We sell remote-control toys from our own web shop, and most returns are toys broken in transit or on the first day.
We want a toy car that also flies as a quadcopter, for family use, with our existing 2.4 GHz handset.

1. Volume is 50,000 a year. The ex-works cost should stay under 22 US dollars without the handset.
2. On wheels it reaches 2.5 m/s, turns on the spot, clears a 15 mm door sill and runs for 15 minutes on a charge.
3. In the air it flies for at least 8 minutes on a charge with its camera on, and holds its height when the sticks are released.
4. The owner changes it from one form to the other with one small screwdriver and no adjusting.
5. Running into a wall at full speed must break nothing. Take this as a short knock of 65 N on one front wheel.
6. With wheels on, as it ships, it measures no more than 250 x 190 x 100 mm. It weighs under 250 g in either form, to stay in the lightest drone class.
7. It runs on one 3.7 V lithium cell, which the owner takes out and charges on our USB lead. The compartment opens only with a tool, and its fastening cannot get lost (EN 62115).
8. A Wi-Fi camera looks forward. It must come off with a screwdriver, because we also sell the toy without it.
9. It is used on floors, carpet and dry paving. Grit and hair must not stop the drive.
10. Our returns bench must be able to change a motor or a wheel without soldering.
11. The maker is a plastics moulder with a hand assembly line. Its moulds take at most two side slides, and it has no gluing or welding stations.

The designer's answer:

## What the floor, the wall and the air ask

I design for 249 g on wheels, which is 2.44 N, or 0.61 N on each wheel. To turn on the spot the tyres must scrub sideways. With wheels 130 mm apart lengthwise and 158 mm across, and friction of 1, each wheel needs at most 0.61 N x 65/79 x 45 mm = 23 mN m. At 2.5 m/s a 90 mm wheel turns at 530 rpm.

The wall gives 65 N backward on one front wheel. For a bad landing on one wheel I take five times the weight, 12 N upward. Without wheels I estimate 151 g, or 1.48 N to lift.

## Four motors for two vehicles

Separate wheel motors would be the simple layout. Four more motors of the size used here weigh 4 x 5.65 = 23 g, all of it carried into the air, and they need their own drivers. The cost aim rules that out too. Fixed rotors side by side within 190 mm could also be only 95 mm across, with 59 % of the area of a 124 mm rotor. A rotor inside the wheel is limited by the 100 mm height to 65 %.

So each corner has a folding pod with one motor. For driving the pod lies level and a wheel plugs on its end. For flying the wheel comes off, the pod swings up 90 degrees and a propeller snaps on the same shaft. The hinge is 45.5 mm from the middle plane and the shaft 22 mm from the hinge, so the rotors stand 130 x 135 mm apart. Propellers 124 mm across then clear each other by 6 mm.

Steered wheels would need a servo and pivoting pods. Running the left and right wheels at different speeds needs neither.

The 90 mm tyres use most of the height allowed. They reach 24 mm ahead of the nose, so they meet a wall first, and they stand 12 mm above the roof if the car lands upside down.

## One gear step flies, the other stays on the ground

The motor is a brushed coreless type, 8.5 x 20 mm, 60,000 rpm at 3.7 V. Brushless motors would each need a three-phase controller, against the cost aim. A 9-tooth pinion on a 54-tooth gear gives 6:1. At 6,700 rpm I expect 0.56 N from each propeller, 2.24 N in all, or 1.51 times the flying weight.

A wheel straight on that shaft would get 0.7 x 6 = 4.2 mN m in steady running and 9 mN m at the current limit, well below 23. A second step of 10 to 75 teeth therefore sits in a drum that comes off with the wheel. The total is 45:1, and at 75 % efficiency the wheel gets 0.7 x 45 x 0.75 = 24 mN m in steady running and 51 mN m at the current limit.

I use a ring gear with inner teeth, which puts the shaft 13 mm from the axle. An outside pair with the same teeth needs 17 mm, and the collar that wraps the pod would then stand 0.9 mm outside the drum's round back. The meeting teeth have pointed ends, so the wheel finds its mesh as it is plugged on.

## A knuckle that takes the wall

The wheel's middle is 33 mm outboard of the hinge, so the knock bends the joint with 65 x 33.3 = 2.2 N m. Each pod hangs on a 7 x 6 mm acetal lug, held between the shells by a post, a boss and the arm's end wall. Over the 11.7 mm from wall to boss, the boss may see 65 x 38.8/11.7 = 216 N. The lug is a separate piece so that the latch's notches are in acetal, while the shells stay in cheaper ABS.

A sprung nylon latch locks the pod in both positions. The floor pushes the wheel toward folding: 12 N x 33.3 mm = 0.40 N m. The latch's flanks slope by 5 degrees (tangent 0.09), which friction holds, so load does not drive it out. In flight the thrust presses the pod against its stop on the arm.

## Shapes that leave the mould easily

At 50,000 sets a year nearly everything is injection moulded. Shells, pods, drums and rims are ABS, with walls near 1 mm and mostly 0.6 to 1 degree of draft. Legs, latches and the two larger gears are nylon; pinions, lugs and axle bushes are acetal. The tyre is a hollow TPE shell stretched over bars on the rim, so it needs no glue. The pod frame and the hinge lug use both permitted slides. Axles are cold headed and rotor shafts ground from steel, because plastic ones would bend.

Without glue or welding, the joints are snaps, presses, four hinge bolts and 69 small tapping screws. That is much hand work, but the shells, pods, drums and camera can all be opened again. The screws the owner undoes often, at the wheels and the battery door, are M2 in brass inserts.

## Power, boards and leads

The cell is an 850 mAh pouch of 52 x 25 x 9 mm in a bay in the belly. Its door slides home on a tongue and four hooks, and a captive screw locks it. The plug carries 9 A, against 8.4 A at full throttle and 12 A for an instant as all four motors run up. That is close, so its heating at full throttle must be checked.

One main board above the bay has a reversing driver for each motor, since wheels must run backward. It also carries the radio, a motion sensor and a barometer under foam, which holds the height. Each motor's leads run through a notch at the shell seam and cross the hinge in a loop. They are laid in from the side with the plug already on.

The camera has its own case, with a hook at the front and one screw behind.

## Building it and mending it

Lugs, switch, lights and board go into the lower shell from above. Finished pods are hung on the lugs, their leads plugged in, and the upper shell closed with ten screws. Legs, camera, cell and door follow from below, and the wheels come last.

To change a motor, the bench takes off the wheel and the upper shell, unsnaps the motor's cap and draws the motor out. Its pinion passes through the gear plate, so the gear cover stays on.

## Check against the brief

- **Speed and turning:** met by calculation. 530 rpm needs 24,000 of the motor's 60,000 rpm, and the 51 mN m at the current limit covers the 23. The steady 24 is too close, so motor heat in long turns must be measured.
- **Door sill:** met for clearance, with the legs lowest at 17 mm over a 15 mm sill; the climb itself is to be tested.
- **Driving time:** missed with a reserve, and still to be tested. 0.85 Ah / 3.2 A is 15.9 minutes, but only 14.3 if a tenth of the charge is held back. Before release the cell must grow to 1,000 mAh, which gives 0.9 x 1 Ah / 3.2 A = 16.9 minutes and costs about 4 g and a deeper bay. Above 3.6 A that cell would fall short too, so the current has to be measured at full weight first. The model still has the 850 mAh cell, its shallower bay and wheels too heavy to allow a larger one.
- **Flying time:** to be tested. At an estimated 5 A, camera included, and with the same reserve it is 9.2 minutes. Thrust margin shrinks as the cell runs down, so lift has to be proved near its end.
- **Holding height:** to be tested.
- **Change of form:** met with one screwdriver: four screws, four latches, four propellers.
- **Wall:** to be tested. The weak place is the arm's root in the lower shell, which I estimate yields at about 80 N. The boss and the pod's cheeks, 1 mm thick under the hinge bolt's head, are still to be worked out. The root would creep under a lasting load of about 40 N, so nothing should lean on a wheel in the box.
- **Transit:** open. The box, not designed yet, must carry the car by its belly and be drop-tested.
- **Size:** met, 220 x 171 x 90 mm against 250 x 190 x 100 mm.
- **Mass:** missed with the larger cell. On wheels the parts add up to 244 g, and I put leads, solder and chips at 5 g. That makes 249 g now and 253 g with the larger cell. Each wheel weighs 26 g, and the four together must lose about 10 g without giving way at the wall. In the air about 155 g leaves ample room below 250 g. Both forms are to be weighed.
- **Cell and compartment:** met by layout; the standard's tests are still to be done. Whether your USB lead fits the cell's BT2.0 plug is a question for you.
- **Camera:** met; one screw and one plug.
- **Grit and hair:** to be tested. The drum has a lip 0.7 mm from the rim and no rubbing seal, which would cost torque.
- **Repair without soldering:** met for motors and wheels.
- **Maker's limits:** met; no mould has more than two side slides, and the foam is held by self-adhesive faces. The five brass inserts do need a heated tip to set them, which the maker has yet to confirm.
- **Cost:** not costed. Shared motors, brushed motors, ABS and simple moulds serve it; the screw count works against it. A priced parts list must settle it before release.
- **Handset:** open; I need its protocol to choose the radio.
- **Family use:** not shown; the propellers have no guards in the model, which must be added or proved needless.

design.py (build123d, millimetres) builds the pieces and their assembly, and ends with product, the parts list, where each made piece names the folder of its shop programs. Its other words: bodies: what moves as one, the first standing still; joins: how the copies of a body hold; joints: a tree, each at 0 in the pose drawn; stops: copies that meet at the end of a range; couples: gears, screws, belts and cables; rolls: how it runs on the floor; springs: their two ends; cables: drawn only; order: each copy with the way it comes from, and how far; show: about six seconds of the product at work; along: threaded on before the wire is fixed; yearly: how many are made in a year; spec: the ratings, loads, sizes and flows of such a product; drives: what moves each axis. Part 1 of 3:

FILE: design.py
"""Air-ground flying car in car form: four folding rotor pods, each with a geared wheel plugged on."""

import functools
import math

from build123d import *


# Layout: the nose points to -x
TYRE_D = 90
WHEELBASE = 130
AXLE_HEIGHT = TYRE_D / 2
SEAM_HEIGHT = 52  # the two shells meet here; their heights count from it
HINGE_Y, HINGE_HEIGHT = 45.5, 54
POD_Y = 36.5  # inboard face of the pod's gear plate
DRUM_Y = 68  # inboard face of the wheel's drum
RIM_Y = 72.4  # inboard edge of the rim
WHEEL_TURN = -6  # of the spokes from level
FOLD = 90  # from driving to flying

# Mouldings
WALL = 1.05  # shells, door and cases
THIN = 0.95  # inner walls and webs
FLOW_LEADER = 0.15  # the canopy's crown is so much thicker, to lead the melt from tail to nose
WEB = 0.9  # the flat faces of the drum and its ring gear
DRAFT, FINE_DRAFT = 1, 0.6  # degrees
LEAD_IN = 0.3  # chamfer of a spigot or a seat
END_PLAY, AXLE_PLAY = 0.1, 0.15  # at each end; the rotor's is set as its pinion is pressed on

# Tapping screws and their bosses
SCREW_D, SCREW_L, LONG_SCREW_L = 1.7, 5, 6
PILOT_D, CLEAR_D, HEAD_ROOM_D = 1.36, 1.9, 3.6
PILOT_DEPTH = 4.6
BOSS_D, TOWER_D = 3.6, 5.6
SPIGOT = 0.6  # a boss enters its tower so far
SCREW_SEAT = SPIGOT + 1.1  # head below the joint face
SCREW_HEAD, SCREW_COLLAR_D, SCREW_COLLAR_T = (3.2, 1.4, 1.36), 4.6, 0.4  # head diameter, its height and the point; the hub screws have a collar

# Machine screws, where the user undoes them: M2 into heat-set brass inserts
BOLT_D, BOLT_HEAD, INSERT_D = 2, (4, 1.6, 0.24), 3
DOOR_SCREW_L, DOOR_THREAD_L, DOOR_INSERT_L = 8, 3.3, 3  # captive, waisted as in DIN 7964
DOOR_CLIP, AXLE_CLIP = (1.5, 4, 0.4), (2.3, 6, 0.6)  # DIN 6799: groove, outside, thickness

# Sculpted bodies, row by row: place, half width at the seam, half width and height of the chine, height of the crown
HULL = [(-86, 1.4, 0.7, 1.4, 1.6), (-84.2, 4.8, 2, 4.2, 4.8), (-80, 8.2, 3.4, 7.5, 8.1), (-75, 11.2, 5.6, 9.9, 10.6), (-69, 13.7, 8.8, 10.8, 11.5),
        (-59, 16.7, 12.2, 11, 11.7), (-45, 19.4, 15.1, 10.8, 11.5), (-25, 21.3, 17.6, 10.8, 11.5), (0, 22, 18.6, 11.2, 11.9), (25, 22, 18.6, 11.6, 12.3),
        (50, 20.7, 17.3, 11.4, 12.1), (68, 18.6, 15.2, 10.2, 10.9), (80, 15.6, 12.4, 8.2, 8.8), (87.5, 10.6, 8, 5.2, 5.7), (90.5, 4, 2.6, 1.6, 1.9)]
CANOPY = [(-74.5, 3, 2.2, 11.2, 11.6), (-72.5, 6.2, 5.3, 11.5, 12.5), (-68, 9.1, 8.2, 11.9, 14), (-59, 12.2, 11.3, 12, 16.2), (-45, 15.1, 14.2, 11.8, 18.7),
          (-25, 17.6, 16.7, 11.8, 21), (0, 18.6, 17.7, 12.2, 22.4), (25, 18.6, 17.7, 12.6, 22.4), (50, 17.3, 16.4, 12.4, 20.8), (68, 15.2, 14.3, 11.2, 18.2),
          (78, 12.9, 12, 9.7, 15), (84, 10, 9.1, 8, 10.8), (86.5, 5.6, 4.8, 6.6, 7.4)]
COCKPIT = [(-55, 4.5, 3, 15.4, 15.9), (-51, 7.5, 5.5, 17.2, 18.6), (-41, 10.6, 8.2, 19.2, 21.6), (-22, 12.8, 10, 21.2, 24.3), (0, 13.4, 10.5, 22, 25.2),
           (15, 12.6, 9.6, 21.6, 24.5), (28, 9.6, 7, 20.6, 22.4), (35, 6, 4, 19.4, 20)]
SILL = [(-64, 19.6, 14.5, 5.4, 6), (-40, 23.5, 18, 5.8, 6.4), (0, 25, 19.5, 5.8, 6.4), (35, 24.7, 19, 6.4, 7), (64, 22.4, 17, 6.8, 7.4)]
ARM_END = 41
ARM_TOP = [(5, 11.6, 8.6, 6.4, 9.6), (ARM_END, 6.8, 4.9, 4.8, 7)]
BELLY_ROWS = [(0.8, 1.7, 1.9), (2.8, 5, 5.6), (5.2, 7.3, 8), (7.5, 8.2, 9), (9.5, 8.4, 9.1), (12.5, 8.4, 9.1), (15, 8.4, 9.1), (17, 8.4, 9.1),
              (17.6, 8.4, 9.1), (17.6, 8.4, 9.1), (16.6, 8.4, 9.1), (14, 8.2, 8.9), (11, 6.8, 7.5), (7.4, 4.4, 5), (2.6, 1.6, 1.9)]
KEEL_ROWS = [(14, 5.6, 6.2), (18.2, 6.6, 7.2), (20, 7, 7.6), (19.6, 7, 7.6), (17, 5.6, 6.2)]
ARM_BOTTOM_ROWS = [(8, 7.6, 8.2), (4.8, 3.9, 4.4)]
BELLY, KEEL, ARM_BOTTOM = ([(*above[:2], *below) for above, below in zip(upper, lower)]
                           for upper, lower in ((HULL, BELLY_ROWS), (SILL, KEEL_ROWS), (ARM_TOP, ARM_BOTTOM_ROWS)))

# Details of the shells; places on an arm count outward from the car's middle
VENT_FROM, VENT_TO, VENT_R, VENT_TIP_R, VENT_RISE, VENT_TILT = 22.6, 32.2, 4.4, 2.3, 0.35, 3
VENT_FIRST, VENT_PITCH, VENT_W, VENT_LENGTHS = 21.8, 2.6, 1.2, (5.6, 6, 5, 4, 3)
ROOF_FROM, ROOF_TO, ROOF_FRONT_R, ROOF_REAR_R, ROOF_RISE = -45, 14, 3.5, 4.5, 0.6  # raised panel on the cockpit
CUFF_FROM, CUFF_TO, CUFF_RISE = 39.1, 40.7, 0.3  # band round each arm's end
BEZEL_FROM, BEZEL_TO, BEZEL_DEPTH, BEZEL_RISE = 14, 33, 4, 0.35  # band round the front arms' lamps
ARM_SCREW, LUG_SCREW, STOP_WALL = 28.3, 36, 2
BODY_SCREWS = [(-46, 17), (8, 19.3), (51, 17.6)]  # in each sill, where the bosses are short
WIRE_AT, WIRE_D, WIRE_NOTCH_W, WIRE_NOTCH_DEPTH = 37.6, 0.8, 1.8, 1  # the motor's leads leave the arm at the seam
LAMP_AT, LAMP_PITCH, LAMP_SIZE = 24, 12.5, 1.6
GUIDE_Y, GUIDE_T, GUIDE_TOP = -2.45, 1.2, 2.8  # the bar behind the arm's wall
FLANK_LAMP_X, FLANK_Y = 36, SILL[3][1]
FLANK_LED_Y, FLANK_PEG_Y, FLANK_PEG_D, FLANK_PEG_L = 13.2, 20.8, 1.4, 2.2
LEG_AT, LEG_SEAT = 16, -9
PEG_D, PEG_L, PEG_PITCH = 2, 2, 8
PAN_X, PAN_L, PAN_W, PAN_Z = 3, 84, 33, -10
BAY_X, BAY_L, BAY_W = 8, 64, 27.4
BAY_END = BAY_X + BAY_L / 2
DOOR_FROM, DOOR_TO, DOOR_W, DOOR_T, DOOR_PLAY, DOOR_SLIDE = -34.4, BAY_END - 0.1, 30, 1.1, 0.15, 3
DOOR_SCREW_X, DOOR_TONGUE_W, DOOR_LAP = -29, 14, 2.4
DOOR_HOOKS, DOOR_HOOK_L, DOOR_HOOK_Y = (-6, 17), 2.6, 14.9  # on each side
DOOR_WELL_W, DOOR_WELL_DEPTH = 4.6, 3.8  # room for the undone screw's thread and its clip
CELL_L, CELL_W, CELL_T = 52, 25, 9  # 902550 with its protection board
CELL_X = BAY_X - BAY_L / 2 + 0.5 + CELL_L / 2
SWITCH_X, SWITCH_SEAT = 57, -7.4
SWITCH_L, SWITCH_W, SWITCH_H, SWITCH_TRAVEL = 8.6, 4.4, 4.5, 2
LEVER_L, LEVER_W, LEVER_H = 2, 1.5, 4

# Boards and plugs
BOARD_X, BOARD_Z, BOARD_L, BOARD_W, BOARD_T = 8, 3.6, 76, 30, 0.8
BOARD_HOLES = [(x, y) for x in (-34.5, 34.5) for y in (-11.5, 11.5)]
BOARD_HOLE_D, PIN_HOLE_D, BOARD_R, LIGHT_R = 2, 0.75, 2, 1
MOTOR_SOCKETS = [(x, y) for x in (-28, 20) for y in (-5, 5)]  # on the board
LIGHT_SOCKETS = [(x, math.copysign(12, y)) for x, y in MOTOR_SOCKETS]
CAMERA_SOCKET, SWITCH_SOCKET = (-34, 0), (34, 0)
POWER_PADS, POWER_GRIPS, POWER_WINDOW_X = (26, 0), (29.3, 0), 28.7  # the battery's lead comes up through two holes that take its pull
BAROMETER, AERIAL = (-1, 9.7), (-9, -13)
FOAM_D, FOAM_HOLE_D, FOAM_RING_T, FOAM_T, FOAM_R = 10, 3.8, 1.5, 1.5, 1  # a ring round the barometer and a lid on the ring
PAD_L, PAD_W, PAD_T = 30, 16, 1.5  # squeezed by a third
PIN_PITCH, SOCKET_W, SOCKET_H, PLUG_H = 2, 4.5, 6, 8  # JST PH
PICO_PITCH, PICO_HOLE_D, PICO_W, PICO_L, PICO_H, PICO_PLUG_H = 1.25, 0.5, 3.2, 4.25, 4.2, 5.7  # Molex PicoBlade, two ways
POWER_PITCH, POWER_L, POWER_W, POWER_SOCKET_H, POWER_PLUG_H = 3, 6.8, 3.8, 8, 14  # BT2.0, its housing
POWER_WIRE_D, POWER_HOLE_D, POWER_GRIP_D, POWER_X = 1.3, 1.2, 1.5, 32.6  # the plugged pair lies across the bay, behind the cell
LIGHT_AT, LIGHT_Z, LIGHT_L, LIGHT_W, LIGHT_T = LEG_AT, 1.3, 15, 7, 0.8
LIGHT_PAD_X, LIGHT_PAD_PITCH = -5.8, 2.6

# Camera: the detachable box that the Wi-Fi version carries under its nose
CAMERA_X, CAMERA_TOP, CAMERA_PAD_Z = -69, 8.1, -9.8
CAMERA_R, CAMERA_CAP_R, CAMERA_HALF, CAMERA_CAP_HALF = 7.8, 6.3, 10.5, 14.5
SNOUT_W, SNOUT_H, SNOUT_L, LENS_D, LENS_BLOCK = 15, 14, 9.4, 4, 8
CAMERA_BOX_W, CAMERA_BOX_H, CAMERA_BOX_L = 16, 14, 18
CAMERA_SCREW_X, CAMERA_TAB_SCREW, CAMERA_CABLE, CAMERA_SLOT_W, CAMERA_SLOT_L = 11.2, 21.3, 11, 3.6, 6.2
HOOK_W, HOOK_T, HOOK_LAP, HOOK_LEDGE = 6, 1.6, 1.8, 1.6  # carries the camera's front
LEAD_PLUG_W, LEAD_PLUG_L, LEAD_PLUG_FROM, LEAD_PLUG_TO = 3.2, 5.5, 1.5, 5.5  # Molex PicoBlade, three ways

# Gears: module, teeth, profile shift, tip radius, root radius
MOTOR_PINION = (0.3, 9, 0.4, 1.72, 1.1)
MAIN_GEAR = (0.3, 54, -0.4, 8.3, 7.6)
DRIVE_PINION = (0.4, 10, 0.4, 2.5, 1.5)
RING_GEAR = (0.4, 75, 0.4, 15.78, 14.75)  # the spaces between its inner teeth, in conditioned nylon
PRESSURE_ANGLE, BACKLASH, RING_BACKLASH = 20, 0.03, 0.13  # each wheel's share of the backlash
POINT_L, POINT_THINNING, POINT_DROP = 0.6, 0.52, 0.4  # pointed tooth ends lead the pinion into the ring gear
ROTOR_RATIO, WHEEL_RATIO = MAIN_GEAR[1] / MOTOR_PINION[1], RING_GEAR[1] / DRIVE_PINION[1]
MOTOR_UP = MAIN_GEAR[0] * (MAIN_GEAR[1] + MOTOR_PINION[1]) / 2 + 0.05
SHAFT_DROP = RING_GEAR[0] * (RING_GEAR[1] - DRIVE_PINION[1]) / 2

# Pod: z runs outward along the rotor shaft from the gear plate, y toward the hinge
HINGE_UP, HINGE_OUT = HINGE_HEIGHT - AXLE_HEIGHT + SHAFT_DROP, HINGE_Y - POD_Y
PLATE_T, GUARD_R, GUARD_TOP_R, GUARD_DEPTH = 1.2, 10.4, 4.2, 5.6
GUARD_SCREWS = [(-7.5, 8.5), (7.5, 8.5)]
MOTOR_D, MOTOR_L, MOTOR_SHAFT_D, MOTOR_SHAFT_L, LEAD_PITCH = 8.5, 20, 1, 5, 3.4
SLEEVE_R, SLEEVE_L, MOTOR_GRIP = 5.5, 19.5, 14
WINDOW_W, WINDOW_FROM, WINDOW_TO = 4.6, 6.5, 17
CLIP_W, CLIP_T, CLIP_BARB = 3, 1, 0.6  # the cap behind the motor
TOWER_R, TOWER_L, TOWER_BORE, SOCKET_DEPTH = 3.6, 27.5, 3.4, 4
KEEL_RIB = 5.5
SPINE_TOP, SPINE_L = 29, DRUM_Y - POD_Y
CHEEK_R = HINGE_Y - ARM_END - 0.05  # the two flats that stop against the arm
NOSE_R = CHEEK_R - 0.2  # the round between them swings clear
CHEEK_W, CHEEK_FROM, CHEEK_EDGE_R = 13, 15.4, 0.8
FORK_FLOOR, HINGE_FORK_W, TONGUE_FORK_W, BRIDGE_TO = 15, 7.45, 6.6, 22.3  # the bridge joins the cheeks between the two forks
GROOVE_Y, GROOVE_FROM, GROOVE_X = 14.2, 13.5, 4.3  # the motor's leads are pressed in from the side
HINGE_BOLT_L, HINGE_GRIP, NUT_AF, NUT_H, NUT_COLLAR = 12, 9.4, 4, 1.6, 0.6
LUG_R, LUG_W, LUG_TAIL, LUG_BOTTOM, LUG_TOP, LUG_ROOF = 5, 7, 25, -1.8, 4.2, 1.6  # heights from the seam
LUG_CORE_L, LUG_CORE_W = 4, 2.6
LOCK_L, LOCK_INSERT_L, LOCK_UP, LOCK_OUT, LOCK_SEAT = 10, 4, 22.8, 25.4, 4.9  # the screw that holds the wheel on
SHAFT_D, SHAFT_KNURL_D, SHAFT_FROM, SHAFT_TO = 1.96, 1.8, -4.2, 31.8  # ground under its bushes' size
BUSH_D, BUSH_BORE, BUSH_L = 4, 2, 3
MOTOR_PINION_W, MAIN_GEAR_W, MAIN_GEAR_Z, DRIVE_PINION_W = 3.4, 2, -3.1, 3.4
MAIN_HUB_FROM = SHAFT_FROM + 0.3  # leaves room under the cover for its gate's vestige
NECK_D, NECK_L, SEAT_AF, SEAT_L = 4.2, 2.6, 5.1, 2.7  # under the drive pinion's teeth: the propeller's hexagon, and the neck for its barbs
DOME_D, DOME_RISE = 9, 0.8  # on the gear cover

# Latch: a sprung bolt in the pod that locks it for driving and for flying; its places count outward and up from the hinge
LATCH_TIP, LATCH_FROM, LATCH_TO, LATCH_TRAVEL = 3.4, 5.3, 10.2, 2.15
LATCH_NOSE_T, LATCH_WEDGE, LATCH_T, LATCH_W, LATCH_STEM_W, LATCH_PLAY = 2.3, 5, 5, 5.8, 2.6, 0.15  # the wedge takes up the play and locks itself
LATCH_ROOF, LATCH_SILL = 4, -5  # top and underside of the bridge that it slides in
THUMB_FROM, THUMB_TO, THUMB_TOP, THUMB_RIBS, THUMB_PITCH = 5.9, 14.8, 7.4, 3, 1.9
SPRING_D, SPRING_WIRE, SPRING_COILS, SPRING_FREE, SPRING_BORE_L = 2.9, 0.3, 6, 7.5, 3.6  # 1.3 N locked and 3 N drawn back
SPRING_FROM = HINGE_OUT + LATCH_TO - SPRING_BORE_L
SPRING_FITTED = SPRING_BORE_L + LATCH_TRAVEL

# Wheel drum: z runs outward from its inboard face
DRUM_R, DRUM_SEAM, DRUM_FRONT, DRUM_L, DRUM_EDGE_R = 22.5, 3.2, 8, 10.2, 0.8
DRUM_RIBS, DRUM_RIB_W, DRUM_RIB_H, DRUM_RIB_FROM = 24, 1.3, 1.2, 1.3
DRUM_SCREWS, DRUM_SCREW_R = 5, 19.6
SHROUD_L, TONGUE_H, TONGUE_CHAMFER = 4, 5.8, 0.8
TONGUE_WALL, TONGUE_RIB_L, TONGUE_RIB_H = 1.1, 13, 1.8
AXLE_D, AXLE_END_D, AXLE_FROM, AXLE_HEX, AXLE_HEX_L, AXLE_TIP = 3, 2.8, -0.9, 4.6, 2.4, 1.5
AXLE_BUSH_D, AXLE_BUSH_BORE, AXLE_BUSH_L, FLANGE_D, FLANGE_T = 5, 3.1, 2, 6.6, 0.8
RING_Z = WEB + FLANGE_T + AXLE_PLAY
RING_W = DRUM_FRONT - WEB - FLANGE_T - AXLE_PLAY - RING_Z
RING_R = 16.6

# Rim, hub cap and tyre: z runs outward from the rim's inboard edge
RIM_R, RIM_W, RIM_FLOOR = 36.3, 13, 6.5
RIM_HUB_FROM, RIM_HUB_TO, RIM_HUB_D, STUD_FROM = 5, 9.4, 7, 4.6
RIM_RIBS, RIM_RIB_W, RIM_RIB_TIP_W, RIM_RIB_TO, RIM_WINDOW_D, RIM_WINDOW_R = 6, 1.9, 0.9, 20.8, 10.6, 14.2  # under the cap
SPOKE_PAIRS, SPOKE_FROM, SPOKE_TO, SLOT_FROM = 6, 27, 34.9, 23.7
SLOT_W, SLOT_TOP_W, PAIR_W, PAIR_TOP_W = 4.6, 6, 13.6, 15.8
CAP_R, CAP_EDGE, CAP_CROWN, CAP_SEAT, CAP_T = 22, 9.7, 12, 8.6, 0.9
STUDS, STUD_R, STUD_TURN, STUD_D, DIMPLE_R, DIMPLE_DEPTH = 3, 13, 38, 6, 5.5, 1
TYRE_W, TYRE_Z, TYRE_SIDE, TREAD_T, TYRE_STRETCH, SHOULDER_R = 13.4, 6.4, 0.75, 0.8, 0.2, 43.8
POCKETS, POCKET_W, POCKET_FROM, POCKET_FLOOR = 36, 5.2, 0.5, 43.15
TYRE_BARS, TYRE_KEYS, TYRE_BAR_W, TYRE_BAR_H = 12, 6, 1.3, 1  # the bars hold the tyre sideways, and the keys drive it

# Propeller, in the pod's heights: the flying form carries two of each hand in place of the wheels
BLADE = [(3.2, 4.4, 25), (10, 11, 29), (22, 18, 24), (38, 22, 19), (52, 15.5, 14), (62, 6, 12)]  # radius, chord and pitch angle: 0.56 N at 6700 rpm
BLADE_T, BLADE_Z, BLADE_CONE, BLADE_CAMBER = 0.8, 36.2, 2.5, 0.06
PROP_HUB_D, PROP_FROM, PROP_WAIST, PROP_PLAY, PROP_ROOF_T = 8, 28.2, 32.5, 0.05, 1.4
PROP_CATCH = TOWER_L + END_PLAY + NECK_L
PROP_ROOF = PROP_CATCH + SEAT_L + DRIVE_PINION_W
FINGER_W, FINGER_SLOT, FINGER_L, FINGER_BARB, FINGER_WINDOW = 2.2, 0.6, 6, 0.4, 1.2  # two of them hold about 20 N

# Landing leg: y outward and z up from its seat
LEG_KNEE, LEG_TOE, LEG_T, LEG_STRUT, LEG_W = (11.5, -23), (20, -25), 2.4, 2.8, 11.8
LEG_HEAD, LEG_HEAD_W = 2.4, 4.4

UP = (Align.CENTER, Align.CENTER, Align.MIN)
ENDS_AND_SIDES = [(end, side) for end in (-1, 1) for side in (-1, 1)]
ARMS = [Location((end * WHEELBASE / 2, 0, 0), (0, 0, side * 90)) for end, side in ENDS_AND_SIDES]
SHELL_SCREWS = [*[arm * Pos(ARM_SCREW, 0, LUG_BOTTOM) for arm in ARMS], *[Pos(x, side * y) for x, y in BODY_SCREWS for side in (-1, 1)]]  # at their joint faces
LUG_POSTS = [arm * Pos(LUG_SCREW, 0, LUG_BOTTOM) for arm in ARMS]
WIRE_SIDES = [end * side for end, side in ENDS_AND_SIDES]  # the side of an arm and its pod that faces the car's middle
SILL_RIBS = [(x, side * (y + 3.5)) for x, y in BODY_SCREWS for side in (-1, 1)]
BOARD_SCREWS = [(BOARD_X + x, y) for x, y in BOARD_HOLES]
DRUM_SCREW_PLACES = PolarLocations(DRUM_SCREW_R, DRUM_SCREWS, 90).locations
STUD_PLACES = PolarLocations(STUD_R, STUDS, STUD_TURN).locations
DIMPLE_PLACES = PolarLocations(STUD_R, STUDS, STUD_TURN + 180 / STUDS).locations
ARM_TAPER = (ARM_TOP[0][1] - ARM_TOP[1][1]) / (ARM_END - ARM_TOP[0][0])
LAMP_X = -WHEELBASE / 2 - ARM_TOP[1][1] - (ARM_END - LAMP_AT) * ARM_TAPER
LAMPS = [Location((LAMP_X, side * LAMP_AT, 0), (0, 0, 90 - side * math.degrees(math.atan(ARM_TAPER)))) for side in (-1, 1)]
FLIP = Rot(180, 0, 0)


def slope(angle):
    return math.tan(math.radians(angle))


def peg(d, height, draft=DRAFT, mode=Mode.ADD):
    """A round boss or hole from z = 0, upward or downward, that narrows as it goes (widens, with a negative draft)."""
    rotation = (0 if height > 0 else 180, 0, 0)
    if not draft:
        return Cylinder(d / 2, abs(height), rotation=rotation, align=UP, mode=mode)
    return Cone(d / 2, d / 2 - abs(height) * slope(draft), abs(height), rotation=rotation, align=UP, mode=mode)


def block(length, width, height, radius=0, draft=DRAFT, mode=Mode.ADD):
    """A rectangular pad or pocket from z = 0, upward or downward, that narrows as it goes."""
    less = abs(height) * slope(draft)
    with BuildPart(mode=Mode.PRIVATE) as pad:
        for z, off in ((0, 0), (height, less)):
            with BuildSketch(Plane.XY.offset(z)):
                if radius:
                    RectangleRounded(length - 2 * off, width - 2 * off, radius - off)
                else:
                    Rectangle(length - 2 * off, width - 2 * off)
        loft(ruled=True)
    return add(pad.part, mode=mode)


def spigot(d, height, draft=0):
    """A round pilot from z = 0, upward or downward, with a lead-in at its tip."""
    tip, lead = d / 2 - abs(height) * slope(draft), math.copysign(LEAD_IN, height)
    return add(Solid.revolve(outline([(0, 0), (d / 2, 0), (tip, height - lead), (tip - LEAD_IN, height), (0, height)], Plane.XZ), 360, Axis.Z))


def mouth(d, way, depth=LEAD_IN, mode=Mode.SUBTRACT):
    """The lead-in of a hole that runs from z = 0 upward (way 1) or downward (way -1)."""
    return peg(d + depth, way * depth, 30, mode)


def outline(points, plane=Plane.XY):
    """A flat face with straight edges through the points."""
    return plane * Face(Wire.make_polygon([(*p, 0) for p in points]))


def mirrored(points):
    """The points, and back through their mirror images across the first axis."""
    return [*points, *[(a, -b) for a, b in points[::-1]]]


def hull_of(circles):
    """The flat face that a band round the circles (x, y, radius) encloses; they are listed anticlockwise."""
    spans = []
    for (x0, y0, r0), (x1, y1, r1) in zip(circles, circles[1:] + circles[:1]):
        normal = math.atan2(y1 - y0, x1 - x0) - math.acos((r0 - r1) / math.hypot(x1 - x0, y1 - y0))
        spans.append(math.degrees(normal))
    arcs = [Edge.make_circle(r, Plane((x, y, 0)), spans[k - 1], spans[k - 1] + (spans[k] - spans[k - 1]) % 360) for k, (x, y, r) in enumerate(circles)]
    return Face(Wire([edge for a, b in zip(arcs, arcs[1:] + arcs[:1]) for edge in (a, Edge.make_line(a @ 1, b @ 0))]))


def teeth(module, count, shift, tip_r, root_r, thinning=BACKLASH):
    """The face of an involute wheel, with a tooth on +x."""
    alpha = math.radians(PRESSURE_ANGLE)
    base_r = module * count / 2 * math.cos(alpha)
    at_base = (math.pi / 2 + 2 * shift * math.tan(alpha) - thinning / module) / count + math.tan(alpha) - alpha
    radii = [root_r + (tip_r - root_r) * k / 4 for k in range(5)]
    rolls = [math.acos(min(base_r / r, 1)) for r in radii]
    flank = [(r, math.degrees(at_base - math.tan(roll) + roll)) for r, roll in zip(radii, rolls)]
    edges, pitch = [], 360 / count
    for k in range(count):
        rising = [Vector(r, 0).rotate(Axis.Z, k * pitch - half) for r, half in flank]
        falling = [Vector(r, 0).rotate(Axis.Z, k * pitch + half) for r, half in flank[::-1]]
        edges += [Edge.make_spline(rising), Edge.make_line(rising[-1], falling[0]), Edge.make_spline(falling),
                  Edge.make_line(falling[-1], rising[0].rotate(Axis.Z, pitch))]
    return Face(Wire(edges))


def pointed_teeth(full, pointed, start, end):
    """Teeth from their full face at z = start to their pointed one at z = end."""
    faces = ((full, start), (full, end - math.copysign(POINT_L, end - start)), (pointed, end))
    return Solid.make_loft([Pos(0, 0, z) * face.outer_wire() for face, z in faces], ruled=True)


def section(row, side, lean):
    """Two flanks and a roof across x, above (side 1) or below (side -1) the seam; lean drafts an end face."""
    x, half, chine, high, crown = row
    flank = [(half, 0), (half - 0.1 * (half - chine) - 0.02 * high, 0.6 * high), (chine, high)]
    rise = high + (crown - high) * 4 / 3
    roof = [(chine, high), (0.55 * chine, rise), (-0.55 * chine, rise), (-chine, high)]
    curves = [flank, roof, [(-y, z) for y, z in flank[::-1]]]
    edges = [Edge.make_bezier(*[(x + lean * z, y, side * z) for y, z in curve]) for curve in curves]
    return Wire([*edges, Edge.make_line((x, -half, 0), (x, half, 0))])


def even(rows, count):
    """Rows at even steps on curves that never overshoot the given ones: a loft through uneven sections bulges."""
    steps = [math.hypot(b[0] - a[0], max(abs(v - u) for u, v in zip(a[1:], b[1:]))) for a, b in zip(rows, rows[1:])]
    rates = [[(v - u) / h for u, v in zip(a, b)] for a, b, h in zip(rows, rows[1:], steps)]
    slopes = [rates[0], *([2 * p * q / (p + q) if p * q > 0 else 0 for p, q in zip(a, b)] for a, b in zip(rates, rates[1:])), rates[-1]]
    out = []
    for i in range(count):
        s, k = i * sum(steps) / (count - 1), 0
        while k < len(steps) - 1 and s > steps[k]:
            s, k = s - steps[k], k + 1
        t, h = s / steps[k], steps[k]
        out.append([(1 + 2 * t) * (1 - t) ** 2 * a + t * (1 - t) ** 2 * h * p + t * t * (3 - 2 * t) * b + t * t * (t - 1) * h * q
                    for a, b, p, q in zip(rows[k], rows[k + 1], slopes[k], slopes[k + 1])])
    return out


def inset(rows, wall, leader):
    """The rows of the room that lies one wall inside a sculpted body."""
    def moved_in(end, neighbour):
        return [a + (b - a) * wall / abs(neighbour[0] - end[0]) for a, b in zip(end, neighbour)]

    rows = [moved_in(rows[0], rows[1]), *rows[1:-1], moved_in(rows[-1], rows[-2])]
    inner = []
    for k, (x, half, chine, high, crown) in enumerate(rows):
        a, b = rows[max(k - 1, 0)], rows[min(k + 1, len(rows) - 1)]
        off = [wall * min(math.hypot(1, 1.4 * (q - p) / (b[0] - a[0])), 1.9) for p, q in zip(a, b)]
        high -= 0.8 * off[3]
        inner.append((x, half - off[1], max(chine - 0.85 * off[2], 0.3), high, max(crown - off[4] - leader, high + 0.1)))
    return inner


def sculpted(rows, side, wall=0, leader=0):
    rows = inset(rows, wall, leader) if wall else rows
    rows = even(rows, 2 * len(rows) + 1) if len(rows) > 2 else rows
    leans = [slope(DRAFT), *[0] * (len(rows) - 2), -slope(DRAFT)]
    return Solid.make_loft([section(row, side, lean) for row, lean in zip(rows, leans)])


def cuff(rows, side):
    """The band round an arm's end."""
    (start, *root), (end, *tip) = rows
    return sculpted([(x, *[a + (b - a) * (x - start) / (end - start) + CUFF_RISE for a, b in zip(root, tip)]) for x in (CUFF_FROM, CUFF_TO)], side)


@functools.cache
def upper_body(wall=0):
    """The solid above the seam; with a wall, the room inside it."""
    with BuildPart() as body:
        for rows, leader in ((HULL, 0), (CANOPY, FLOW_LEADER), (COCKPIT, 0), (SILL, 0)):
            add(sculpted(rows, 1, wall, leader))
        with Locations(*ARMS):
            add(sculpted(ARM_TOP, 1, wall))
    return body.part


@functools.cache
def lower_body(wall=0):
    """The solid below the seam; with a wall, the room inside it."""
    with BuildPart() as body:
        for rows in (BELLY, KEEL):
            add(sculpted(rows, -1, wall))
        with Locations(*ARMS):
            add(sculpted(ARM_BOTTOM, -1, wall))
        with Locations((PAN_X, 0, PAN_Z + wall)):
            block(PAN_L - 2 * wall, PAN_W - 2 * wall, 4, 4 - wall, -10)  # flat pan round the battery door
    return body.part


def upper_trim():
    """What stands proud of the upper shell's skin."""
    top = 30
    with BuildPart() as vent_hood:
        extrude(hull_of([(VENT_FROM, 0, VENT_R), (VENT_TO, 0, VENT_TIP_R)]), top)
        add(Pos(0, 0, VENT_RISE) * sculpted(ARM_TOP, 1).rotate(Axis((VENT_TO, 0, ARM_TOP[1][4]), (0, 1, 0)), VENT_TILT), mode=Mode.INTERSECT)
        split(bisect_by=Plane.XY.offset(LUG_TOP))
    with BuildPart() as roof:
        extrude(Pos(0, 0, COCKPIT[0][3]) * hull_of([(ROOF_FROM, 0, ROOF_FRONT_R), (ROOF_TO, 0, ROOF_REAR_R)]), top)
        add(Pos(0, 0, ROOF_RISE) * sculpted(COCKPIT, 1), mode=Mode.INTERSECT)
    return [roof.part, *[arm * trim for arm in ARMS for trim in (vent_hood.part, cuff(ARM_TOP, 1))]]


def make_upper_shell():
    top, collar_l = 30, 2 * VENT_PITCH + 0.7
    with BuildPart() as bosses:
        with Locations(*SHELL_SCREWS):
            peg(BOSS_D, top, -FINE_DRAFT)
        with Locations(*[arm * Pos(ARM_SCREW, 0, LUG_TOP) for arm in ARMS]):
            block(collar_l, LUG_W - 0.1, LUG_TOP, 1, -DRAFT)  # collar that clamps the hinge lug's tail
        with Locations(*[arm * Pos(ARM_END, 0) for arm in ARMS]):
            block(2 * STOP_WALL, 2 * ARM_TOP[0][1], top, 0, -DRAFT)  # the folded pod stops against this wall
        with Locations(*SILL_RIBS):
            block(WALL, 5, top, 0, -FINE_DRAFT)
        with Locations((SWITCH_X, SWITCH_W / 2 - 0.8, SWITCH_SEAT + SWITCH_H + 0.1)):
            block(6, 1.1, top, 0, -FINE_DRAFT)  # backs the switch against a finger
    with BuildPart() as room:
        add(upper_body(WALL))
        add(bosses.part, mode=Mode.SUBTRACT)
    with BuildPart() as hanging:
        add(split(bosses.part, Plane.XY, Keep.BOTTOM, mode=Mode.PRIVATE))
        with Locations(*SHELL_SCREWS):
            spigot(BOSS_D, -SPIGOT)
    with BuildPart() as openings:
        for k, length in enumerate(VENT_LENGTHS):
            at = VENT_FIRST + k * VENT_PITCH
            with BuildSketch(Plane.XY.offset(LUG_TOP + (1.6 if abs(at - ARM_SCREW) < collar_l / 2 else 0))):  # blind over the collar
                with Locations(*[arm * Pos(at, 0) for arm in ARMS]):
                    SlotOverall(length, VENT_W, rotation=90)
            extrude(amount=ARM_TOP[0][4])
        with Locations(*[place * Pos(0, 0, -SPIGOT) for place in SHELL_SCREWS]):
            peg(PILOT_D, PILOT_DEPTH, 0)
        with Locations(*[arm * Pos(ARM_END - STOP_WALL / 2, 0) for arm in ARMS]):
            block(2 * STOP_WALL, LUG_W + 0.2, LUG_TOP + 0.05, 0, FINE_DRAFT)  # window for the hinge lug
            block(2 * STOP_WALL + 0.4, LUG_W + 0.2 + 2 * LEAD_IN, 2 * LEAD_IN, 0, 30)
    with BuildPart() as shell:
        add(upper_body())
        add([*upper_trim(), hanging.part])
        add(room.part, mode=Mode.SUBTRACT)
        add(openings.part, mode=Mode.SUBTRACT)
    return shell.part


LEG_SEATS = [arm * Pos(LEG_AT, 0, LEG_SEAT) for arm in ARMS]
LEG_PEGS = [seat * Pos(0, y) for seat in LEG_SEATS for y in (-PEG_PITCH / 2, PEG_PITCH / 2)]
BLIND_BOSSES = [Pos(CAMERA_X + CAMERA_TAB_SCREW, 0, CAMERA_PAD_Z), *LEG_SEATS]
DOOR_INSERT = Pos(DOOR_SCREW_X, 0, PAN_Z + DOOR_WELL_DEPTH)
BOARD_POSTS = [*[Location((x, y, BOARD_Z), (0, 0, 0 if x < BAY_X else 180)) for x, y in BOARD_SCREWS], *[arm * Pos(LIGHT_AT, 0, LIGHT_Z) for arm in ARMS]]
FLANK_PEGS = [Pos(FLANK_LAMP_X, side * FLANK_PEG_Y, -LAMP_SIZE) for side in (-1, 1)]
THROUGH_FLOOR = PAN_Z - BOARD_Z - 1


def lower_fittings():
    """All that stands on the floor of the lower shell."""
    with BuildPart() as fittings:
        with Locations(*SHELL_SCREWS):
            peg(TOWER_D, THROUGH_FLOOR, -DRAFT)
        with Locations(*LUG_POSTS):
            peg(LUG_W - 0.4, THROUGH_FLOOR, -DRAFT)
            spigot(BOSS_D + 0.1, LUG_TOP - LUG_BOTTOM - LUG_ROOF - 0.1, FINE_DRAFT)  # locates the hinge lug
        with Locations(*[arm * Pos(ARM_END, 0) for arm in ARMS]):
            block(2 * STOP_WALL, 2 * ARM_TOP[0][1], THROUGH_FLOOR, 0, -DRAFT)
        with Locations(DOOR_INSERT * Pos(0, 0, DOOR_INSERT_L + 1)):
            peg(2 * INSERT_D, THROUGH_FLOOR, -DRAFT)
        with Locations(DOOR_INSERT * Pos(-DOOR_SLIDE / 2, 0, WALL)):
            block(DOOR_WELL_W + DOOR_SLIDE + 2 * WALL, DOOR_WELL_W + 2 * WALL, THROUGH_FLOOR, DOOR_WELL_W / 2 + WALL - 0.1, -DRAFT)
        with Locations(*BOARD_POSTS):
            peg(BOSS_D, THROUGH_FLOOR, -DRAFT)
        with Locations(*[place * Pos(0, 0, PILOT_DEPTH + WALL) for place in BLIND_BOSSES]):
            peg(BOSS_D, THROUGH_FLOOR, -DRAFT)
        with Locations(*[seat * Pos(0, 0, PEG_L + 0.2 + WALL) for seat in LEG_SEATS]):
            block(PEG_D + 2.2, PEG_PITCH + PEG_D + 2.2, THROUGH_FLOOR, 2, -DRAFT)
        with Locations(*SILL_RIBS):
            block(WALL, 4, THROUGH_FLOOR, 0, -DRAFT)
        with Locations(*[lamp * Pos(0, GUIDE_Y - GUIDE_T / 2 - 0.1 - WALL / 2) for lamp in LAMPS]):
            block(3, WALL, THROUGH_FLOOR, 0, -DRAFT)  # backs the light guide
        with Locations((BAY_X, 0, THIN)):
            block(BAY_L + 2 * THIN, BAY_W + 2 * THIN, THROUGH_FLOOR, 2, -DRAFT)
        with Locations((SWITCH_X, 0, SWITCH_SEAT + 2.8)):
            block(SWITCH_L + 2 * THIN, SWITCH_W + 2 * THIN, THROUGH_FLOOR, 1, -DRAFT)
        with Locations(*FLANK_PEGS):
            peg(BOSS_D, THROUGH_FLOOR, -DRAFT)
    return fittings.part


def lower_recesses():
    """What is open from underneath."""
    with BuildPart() as recesses:
        with Locations((BAY_X, 0)):
            block(BAY_L, BAY_W, THROUGH_FLOOR, 1, -DRAFT)  # battery bay
        with Locations((CELL_X + CELL_L / 2 + 0.9, 0)):
            block(1.3, 10, -6, mode=Mode.SUBTRACT)  # stop for the cell
        with Locations(((DOOR_FROM - DOOR_SLIDE + DOOR_TO) / 2, 0, PAN_Z)):
            block(DOOR_TO - DOOR_FROM + DOOR_SLIDE + 2 * DOOR_PLAY, DOOR_W + 2 * DOOR_PLAY, -2 * WALL, 2, -DRAFT)  # the door lies flush in this
        with Locations(DOOR_INSERT):
            peg(INSERT_D, DOOR_INSERT_L + 1, FINE_DRAFT)
            with Locations((-DOOR_SLIDE / 2, 0)):
                block(DOOR_WELL_W + DOOR_SLIDE, DOOR_WELL_W, -DOOR_WELL_DEPTH - WALL, DOOR_WELL_W / 2 - 0.1, -DRAFT)
        with Locations(*[place * Pos(0, 0, -SCREW_SEAT) for place in SHELL_SCREWS]):
            peg(HEAD_ROOM_D, THROUGH_FLOOR, -DRAFT)
        with Locations(*[(x, y, BOARD_Z - PILOT_DEPTH - 1.2) for x, y in BOARD_SCREWS]):
            peg(BOSS_D - 2 * THIN, THROUGH_FLOOR, -DRAFT)  # cores the main board's posts
        with Locations(*BLIND_BOSSES):
            peg(PILOT_D, PILOT_DEPTH, 0)
        with Locations(*LEG_PEGS):
            peg(PEG_D + 0.15, PEG_L + 0.2, 0)
    return recesses.part


def lower_openings():
    """What is open from inside."""
    with BuildPart() as openings:
        with Locations((BOARD_X + POWER_WINDOW_X, 0)):
            Box(POWER_W + 1, POWER_SOCKET_H + 1, 2 * THIN, align=UP)  # passes the battery's socket and its lead
        with Locations((BAY_END + DOOR_LAP / 2 - 0.3, 0, PAN_Z + WALL)):
            block(DOOR_LAP + 1, DOOR_TONGUE_W + 0.4, 2 * THIN - PAN_Z, 0, -DRAFT)  # the door's tongue hooks in here
        with Locations(*[(x, side * (DOOR_HOOK_Y - 0.6), PAN_Z) for x in DOOR_HOOKS for side in (-1, 1)]):
            with Locations((-DOOR_SLIDE / 2, 0, WALL)):
                block(DOOR_HOOK_L + DOOR_SLIDE + 0.4, 1.6, 2 * THIN - PAN_Z, 0, -FINE_DRAFT)  # its side hooks slide over these ledges
            with Locations((-DOOR_SLIDE, 0)):
                Box(DOOR_HOOK_L + 0.4, 1.6, WALL, align=UP)
        with Locations(*SHELL_SCREWS):
            peg(BOSS_D + 0.2, -SPIGOT, 0)
            peg(CLEAR_D, -SCREW_SEAT, 0)
        with Locations(*[post * Pos(0, 0, LUG_TOP - LUG_BOTTOM - LUG_ROOF) for post in LUG_POSTS]):
            peg(PILOT_D + 0.04, -PILOT_DEPTH - 0.4, FINE_DRAFT)
        with Locations(*BOARD_POSTS):
            peg(PILOT_D, -PILOT_DEPTH - 0.2, 0)
        with Locations((SWITCH_X, 0, SWITCH_SEAT)):
            Box(SWITCH_L - 0.04, SWITCH_W - 0.04, SWITCH_H, align=UP)
            block(LEVER_L + SWITCH_TRAVEL + 1, LEVER_W + 1, -LEVER_H, 0, 3)
        with Locations((CAMERA_X + CAMERA_CABLE, 0, CAMERA_PAD_Z)):
            block(CAMERA_SLOT_L, CAMERA_SLOT_W, 4, 0.5, -DRAFT)  # passes the camera's lead with its plug
        with Locations((CAMERA_X - HOOK_T - 0.1, 0, CAMERA_PAD_Z)):
            Box(HOOK_T + HOOK_LAP + 0.6, HOOK_W + 0.25, 2 * HOOK_LEDGE, align=(Align.MIN, Align.CENTER, Align.MIN))  # slot for its hook
            with Locations((0, 0, HOOK_LEDGE)):
                Box(2 * HOOK_LAP + 0.6, HOOK_W + 0.25, HOOK_LEDGE, align=UP)
        with Locations(*[arm * Pos(ARM_END - STOP_WALL / 2, 0) for arm in ARMS]):
            Box(STOP_WALL + 0.4, LUG_W + 0.1, -2 * LUG_BOTTOM)  # window for the hinge lug
        with Locations(*[arm * Pos(WIRE_AT, side * ARM_TOP[1][1]) for arm, side in zip(ARMS, WIRE_SIDES)]):
            Box(WIRE_NOTCH_W, 2 * WALL, 2 * WIRE_NOTCH_DEPTH)  # motor leads
        with Locations(*[lamp * Pos(x, -WALL / 2) for lamp in LAMPS for x in (-LAMP_PITCH / 2, LAMP_PITCH / 2)]):
            Box(LAMP_SIZE - 0.04, 3 * WALL, 2 * LAMP_SIZE)  # light windows
        with Locations(*[(FLANK_LAMP_X, side * FLANK_Y) for side in (-1, 1)]):
            Box(LAMP_SIZE + 0.1, 3 * WALL, 2 * LAMP_SIZE)
        with Locations(*FLANK_PEGS):
            peg(FLANK_PEG_D - 0.03, -FLANK_PEG_L - 0.2, 0)
    return openings.part


def lower_trim():
    """What stands proud of the lower shell's skin."""
    with BuildPart() as bezel:
        add(Pos(0, BEZEL_RISE) * sculpted(ARM_BOTTOM, -1))
        with Locations(((BEZEL_FROM + BEZEL_TO) / 2, ARM_TOP[0][1])):
            block(BEZEL_TO - BEZEL_FROM, 2 * ARM_TOP[0][1], -BEZEL_DEPTH, 0, 20, Mode.INTERSECT)
    with BuildPart() as pads:
        with Locations(*LEG_SEATS):
            block(LEG_HEAD_W + 0.2, LEG_W + 1, 4, 2, -5)
        with Locations((CAMERA_X + 11, 0, CAMERA_PAD_Z)):
            block(31, 12, 2, 2, -10)  # seat of the camera
        with Locations((PAN_X, 0, PAN_Z)):
            block(PAN_L, PAN_W, -DOOR_T, 4, 10)  # frame round the battery door
    front_right = ARMS[1] * bezel.part
    return [pads.part, front_right, mirror(front_right, Plane.XZ), *[arm * cuff(ARM_BOTTOM, -1) for arm in ARMS]]


def make_lower_shell():
    fittings = lower_fittings()
    with BuildPart() as room:
        add(lower_body(WALL))
        add(fittings, mode=Mode.SUBTRACT)
    with BuildPart() as standing:
        add(fittings)
        split(bisect_by=Plane.XY)
    trim = lower_trim()
    with BuildPart() as shell:
        add(lower_body())
        add([*trim, standing.part])
        add(room.part, mode=Mode.SUBTRACT)
        add([lower_recesses(), lower_openings()], mode=Mode.SUBTRACT)
    return shell.part


def make_battery_door():
    """Its inner face lies on z = 0; x is the shell's."""
    ledge, rib = WALL + DOOR_PLAY, BAY_W / 2 + 0.05
    tongue = [(DOOR_TO - 2 * WALL, 0), (DOOR_TO, 0), (DOOR_TO, ledge), (DOOR_TO + DOOR_LAP - 0.6, ledge), (DOOR_TO + DOOR_LAP, ledge + LEAD_IN),
              (DOOR_TO + DOOR_LAP, ledge + 1.2), (DOOR_TO - 1.2, ledge + 1.2)]
    with BuildPart() as door:
        with Locations(((DOOR_FROM + DOOR_TO) / 2, 0)):
            block(DOOR_TO - DOOR_FROM, DOOR_W, -DOOR_T, 2, 2)
        extrude(outline(tongue, Plane.XZ), DOOR_TONGUE_W / 2, both=True)
        for side in (-1, 1):
            with Locations((sum(DOOR_HOOKS) / 2, side * (rib - DOOR_T / 2))):
                block(DOOR_HOOKS[1] - DOOR_HOOKS[0] + 4 * DOOR_HOOK_L, DOOR_T, ledge + WALL, 0, 0)  # rib that guides it in the bay
            with Locations(*[(x, side * (rib + DOOR_HOOK_Y) / 2, ledge) for x in DOOR_HOOKS]):
                block(DOOR_HOOK_L, DOOR_HOOK_Y - rib, WALL, 0, 0)
            with Locations(*[(x, side * (rib + WALL)) for x in DOOR_HOOKS]):
                Box(DOOR_HOOK_L + 0.4, 2 * WALL, 2 * WALL, align=(Align.CENTER, Align.CENTER, Align.MAX), mode=Mode.SUBTRACT)  # the mould forms the hook through this
        with Locations((DOOR_SCREW_X, 0)):
            Hole(BOLT_D / 2 + 0.1)
    return door.part


def make_leg():
    (knee_y, knee_z), (toe_y, toe_z), half = LEG_KNEE, LEG_TOE, LEG_T / 2
    edge = LEG_HEAD_W / 2
    side_view = [(-edge, 0), (-edge, -LEG_HEAD), (-0.9, -LEG_HEAD), (knee_y - 0.7 * half, knee_z - 0.8 * half), (toe_y + 1, toe_z - half), (toe_y + 1, toe_z + 0.7 * half),
                 (knee_y + 0.7 * half, knee_z + 0.8 * half), (edge, -LEG_HEAD - 0.3), (edge, 0)]
    with BuildPart() as leg:
        with BuildSketch(Plane.YZ) as profile:
            add(outline(side_view))
            fillet(profile.vertices().sort_by_distance((knee_y - half, knee_z - half, 0))[0], 3)
        extrude(amount=LEG_W, both=True)
        with Locations((0, toe_y / 2 - 4)):
            block(LEG_W, toe_y + 9, toe_z - 3, 3.5, FINE_DRAFT, Mode.INTERSECT)
        with Locations((0, toe_y / 2 - 4, -LEG_HEAD)):
            block(LEG_W - 2 * LEG_STRUT, toe_y + 9 - 2 * LEG_T, toe_z - 3, 1.2, -FINE_DRAFT, Mode.SUBTRACT)  # leaves two struts and the loop of the foot
        with GridLocations(PEG_PITCH, 0, 2, 1):
            peg(PEG_D, PEG_L, 0)
        chamfer(leg.edges().group_by(Axis.Z)[-1], 0.3)
        peg(CLEAR_D, -LEG_HEAD, 0, Mode.SUBTRACT)
    return leg.part


def latch_nose(start, end):
    """The flank of the latch's nose and of its notch, between two distances from the hinge."""
    return [(x, LATCH_NOSE_T / 2 + (x - LATCH_TIP) * slope(LATCH_WEDGE)) for x in (start, end)]


def make_hinge_lug():
    """The hinge axis is z; +x points outward and +y up."""
    bottom, top = LUG_BOTTOM + SEAM_HEIGHT - HINGE_HEIGHT, LUG_TOP + SEAM_HEIGHT - HINGE_HEIGHT
    with BuildPart() as lug:
        for side in (-1, 1):
            peg(2 * LUG_R, side * LUG_W / 2, FINE_DRAFT)
        with Locations((0, bottom)):
            Box(2 * LUG_R, LUG_R, LUG_W, align=(Align.CENTER, Align.MAX, Align.CENTER), mode=Mode.SUBTRACT)
            Box(HINGE_Y - LUG_TAIL, top - bottom, LUG_W, align=(Align.MAX, Align.MIN, Align.CENTER))
        chamfer(lug.edges().filter_by(Axis.Y).group_by(Axis.X)[0], 1)
        with BuildSketch():
            with PolarLocations(0, 2, 0, FOLD, endpoint=True):
                add(outline(mirrored(latch_nose(LATCH_TIP - 0.25, LUG_R + 1))))  # notches for driving and flying
            Circle(BOLT_D / 2 + 0.03)
        extrude(amount=LUG_W / 2, both=True, mode=Mode.SUBTRACT)
        for side in (-1, 1):
            with Locations((0, 0, side * LUG_W / 2)):
                mouth(BOLT_D + 0.2, -side)
        with Locations(Location((LUG_SCREW - HINGE_Y, bottom, 0), (-90, 0, 0))):  # sits on the lower shell's post
            peg(BOSS_D + 0.2, top - bottom - LUG_ROOF, FINE_DRAFT, Mode.SUBTRACT)
            mouth(BOSS_D + 0.2, 1)
            peg(CLEAR_D, top - bottom, 0, Mode.SUBTRACT)
        with Locations(Location((ARM_SCREW - HINGE_Y, top, 0), (-90, 0, 0))):  # takes the upper shell's boss
            peg(BOSS_D + 0.28, bottom - top, FINE_DRAFT, Mode.SUBTRACT)
            mouth(BOSS_D + 0.28, -1)
        with Locations(Location(((ARM_SCREW + LUG_SCREW) / 2 - HINGE_Y, top, 0), (-90, 0, 0))):
            block(1.6, LUG_W - 3, bottom - top, 0.5, FINE_DRAFT, Mode.SUBTRACT)  # core
        with Locations(Location((ARM_END - HINGE_Y, bottom, 0), (-90, 0, 0))):
            block(LUG_CORE_L, LUG_CORE_W, top - bottom - LUG_ROOF, 0.8, FINE_DRAFT, Mode.SUBTRACT)
    return lug.part


def make_light_guide():
    """Two studs reach through the arm's wall, whose outside is y = 0."""
    with BuildPart() as guide:
        with BuildSketch():
            with Locations((0, GUIDE_Y)):
                Rectangle(LAMP_PITCH + 2 * LAMP_SIZE, GUIDE_T)
            with Locations((0, BEZEL_RISE)), GridLocations(LAMP_PITCH, 0, 2, 1):
                Rectangle(LAMP_SIZE, BEZEL_RISE - GUIDE_Y, align=(Align.CENTER, Align.MAX))
        extrude(amount=-LAMP_SIZE)
        with Locations((0, GUIDE_Y)):
            block(LAMP_PITCH + 2 * LAMP_SIZE, GUIDE_T, GUIDE_TOP)  # rises beside the LEDs to catch their light
    return guide.part

def make_flank_guide():
    """Takes the light of an LED under the main board to the window in the flank; x is outward and y up."""
    out, low = FLANK_Y - 0.2, THIN + 0.05
    high, half = low + LAMP_SIZE, LAMP_SIZE / 2
    path = [(out, -LAMP_SIZE), (out, 0), (FLANK_PEG_Y, 0), (FLANK_LED_Y + 3, high), (FLANK_LED_Y - half, high), (FLANK_LED_Y - half, high - 0.5), (FLANK_LED_Y + half, low),
            (FLANK_LED_Y + 2.4, low), (FLANK_PEG_Y - 1, -LAMP_SIZE)]
    with BuildPart() as guide:
        extrude(outline(path), half, both=True)
        with Locations(Location((FLANK_PEG_Y, -LAMP_SIZE, 0), (90, 0, 0))):
            peg(FLANK_PEG_D, FLANK_PEG_L, 0)
    return guide.part


def camera_barrel(wall=0):
    """The camera's round body, about x."""
    r, cap, half, end = CAMERA_R - wall, CAMERA_CAP_R - wall, CAMERA_HALF - wall, CAMERA_CAP_HALF - wall
    profile = [(end, 0), (end - 0.2, cap - 0.7), (end - 0.9, cap), (half + 0.2, cap), (half, r - 0.8), (half - 1, r)]
    return Solid.revolve(outline([*profile, *[(-x, y) for x, y in profile[::-1]]]), 360, Axis.X)


def camera_front_body(wall=0):
    with BuildPart() as body:
        add(camera_barrel(wall))
        split(bisect_by=Plane.XY)
        block(SNOUT_W - 2 * wall, SNOUT_H - 2 * wall, SNOUT_L - wall, 1.8 - wall, 2)
    return body.part


def camera_back_body(wall=0):
    with BuildPart() as body:
        add(camera_barrel(wall))
        split(bisect_by=Plane.XY, keep=Keep.BOTTOM)
        for depth in (0, CAMERA_BOX_L - wall):
            less = 2 * wall + 2 * depth * slope(DRAFT)
            sag = depth * slope(FINE_DRAFT) if wall else 0  # the top is flat outside and drafted inside
            with BuildSketch(Plane((0, CAMERA_TOP - wall - sag, -depth))):
                Rectangle(CAMERA_BOX_W - less, CAMERA_BOX_H - less - sag, align=(Align.CENTER, Align.MAX))
        loft(ruled=True)
    return body.part


def make_camera_front():
    """It looks along +z, with +y up."""
    with BuildPart() as room:
        add(camera_front_body(WALL))
        with GridLocations(2 * CAMERA_SCREW_X, 0, 2, 1):
            peg(BOSS_D + 1.4, CAMERA_R, -DRAFT, Mode.SUBTRACT)
        with Locations((0, 0, SNOUT_L - WALL - 2.5)):
            block(LENS_BLOCK + 2 * WALL, LENS_BLOCK + 2 * WALL, SNOUT_L, mode=Mode.SUBTRACT, draft=-DRAFT)
    with BuildPart() as front:
        add(camera_front_body())
        with Locations((0, 0, SNOUT_L)):
            block(SNOUT_W - 3, SNOUT_H - 3, 0.4, 0.8, 10)  # panel round the lens
        add(room.part, mode=Mode.SUBTRACT)
        Box(LENS_BLOCK + 0.1, LENS_BLOCK + 0.1, SNOUT_L - WALL, align=UP, mode=Mode.SUBTRACT)  # seat of the lens block
        Hole(LENS_D / 2)
        root, lip = CAMERA_R - 0.8, CAMERA_TOP + HOOK_LEDGE + 0.1
        with Locations((0, (root + lip + HOOK_T / 2) / 2)):
            block(HOOK_W - 0.2, lip + HOOK_T / 2 - root, HOOK_T)
        with Locations((0, lip + HOOK_T / 2)):
            block(HOOK_W, HOOK_T, HOOK_T + HOOK_LAP)  # hooks over the belly's floor
        with GridLocations(2 * CAMERA_SCREW_X, 0, 2, 1):
            peg(BOSS_D, -SPIGOT)
        with Locations(*[(x, 0, -SPIGOT) for x in (-CAMERA_SCREW_X, CAMERA_SCREW_X)]):
            peg(PILOT_D, PILOT_DEPTH, 0, Mode.SUBTRACT)
    return front.part


def make_camera_back():
    with BuildPart() as room:
        add(camera_back_body(WALL))
        with GridLocations(2 * CAMERA_SCREW_X, 0, 2, 1):
            peg(TOWER_D, -CAMERA_R, -DRAFT, Mode.SUBTRACT)
    with BuildPart() as back:
        add(camera_back_body())
        with BuildSketch(Plane.XZ.offset(-CAMERA_TOP)):
            add(hull_of([(0, -CAMERA_TAB_SCREW, 3), (0, -CAMERA_BOX_L + 2, 4)]))
        extrude(amount=WALL)  # tab for the screw
        add(room.part, mode=Mode.SUBTRACT)
        with Locations(Location((0, CAMERA_TOP, -CAMERA_TAB_SCREW), (90, 0, 0))):
            peg(CLEAR_D, WALL, 0, Mode.SUBTRACT)
        with Locations((0, CAMERA_TOP, 0)):
            Box(CAMERA_SLOT_W, 4 * WALL, 2 * CAMERA_CABLE + CAMERA_SLOT_L, mode=Mode.SUBTRACT)  # slot for the lead's plug
        with GridLocations(2 * CAMERA_SCREW_X, 0, 2, 1):
            peg(BOSS_D + 0.15, -SPIGOT, 0, Mode.SUBTRACT)
            Hole(CLEAR_D / 2)
        with Locations(*[(x, 0, -SCREW_SEAT) for x in (-CAMERA_SCREW_X, CAMERA_SCREW_X)]):
            peg(HEAD_ROOM_D, -CAMERA_R, -DRAFT, Mode.SUBTRACT)
    return back.part


def guard_outline(less=0):
    """The pear shape round the main gear, the pinion and the two screws."""
    left, right = [(x, y, TOWER_D / 2 - less) for x, y in GUARD_SCREWS]
    return hull_of([(0, 0, GUARD_R - less), right, (0, MOTOR_UP, GUARD_TOP_R - less), left])


def hinge_fork():
    """The room between the pod's cheeks for the hinge lug, with a flared mouth, and the cored way under the bridge."""
    with BuildPart() as fork:
        with Locations((0, FORK_FLOOR + SPINE_TOP / 2)):
            block(HINGE_FORK_W, SPINE_TOP, HINGE_OUT + LATCH_FROM, 0, FINE_DRAFT)
        flare = [(0, HINGE_FORK_W / 2 + 0.5), (HINGE_OUT - CHEEK_R, HINGE_FORK_W / 2 + 0.4), (HINGE_OUT - CHEEK_R + 1, HINGE_FORK_W / 2 - 0.2)]
        extrude(outline(mirrored(flare), Plane.ZX.offset(HINGE_UP - 1)), SPINE_TOP, dir=(0, 1, 0))
        with Locations((0, (FORK_FLOOR + HINGE_UP + LATCH_SILL) / 2)):
            block(LATCH_W, HINGE_UP + LATCH_SILL - FORK_FLOOR + 0.3, BRIDGE_TO, 0, FINE_DRAFT)
    return fork.part


def latch_way():
    """The latch's pocket in the bridge, and the slot for its stem."""
    depth = LATCH_TO + LATCH_TRAVEL - LATCH_FROM
    with BuildPart() as way_in:
        with Locations((0, HINGE_UP, HINGE_OUT + LATCH_FROM)):
            block(LATCH_W + 3 * LATCH_PLAY, LATCH_T + 2 * LATCH_PLAY, depth, 0, FINE_DRAFT)
            block(LATCH_W + 3 * LATCH_PLAY + 2 * LEAD_IN, LATCH_T + 2 * LATCH_PLAY + 2 * LEAD_IN, 2 * LEAD_IN, 0, 30)
            with Locations((0, LATCH_ROOF)):
                block(LATCH_STEM_W + 3 * LATCH_PLAY, LATCH_ROOF, depth, 0, FINE_DRAFT)
    return way_in.part


def tongue_fork():
    """The room between the pod's cheeks for the drum's tongue and the latch's thumb piece."""
    with BuildPart() as fork:
        with Locations((0, FORK_FLOOR + SPINE_TOP / 2, SPINE_L)):
            block(TONGUE_FORK_W, SPINE_TOP, BRIDGE_TO - SPINE_L, 0, FINE_DRAFT)
            block(TONGUE_FORK_W + 2 * LEAD_IN + 0.4, SPINE_TOP, -1, 0, 30)
        with Locations((0, HINGE_UP + LATCH_ROOF - 0.2 + SPINE_TOP / 2, SPINE_L)):
            block(TONGUE_FORK_W, SPINE_TOP, HINGE_OUT + LATCH_FROM - SPINE_L, 0, FINE_DRAFT)
    return fork.part
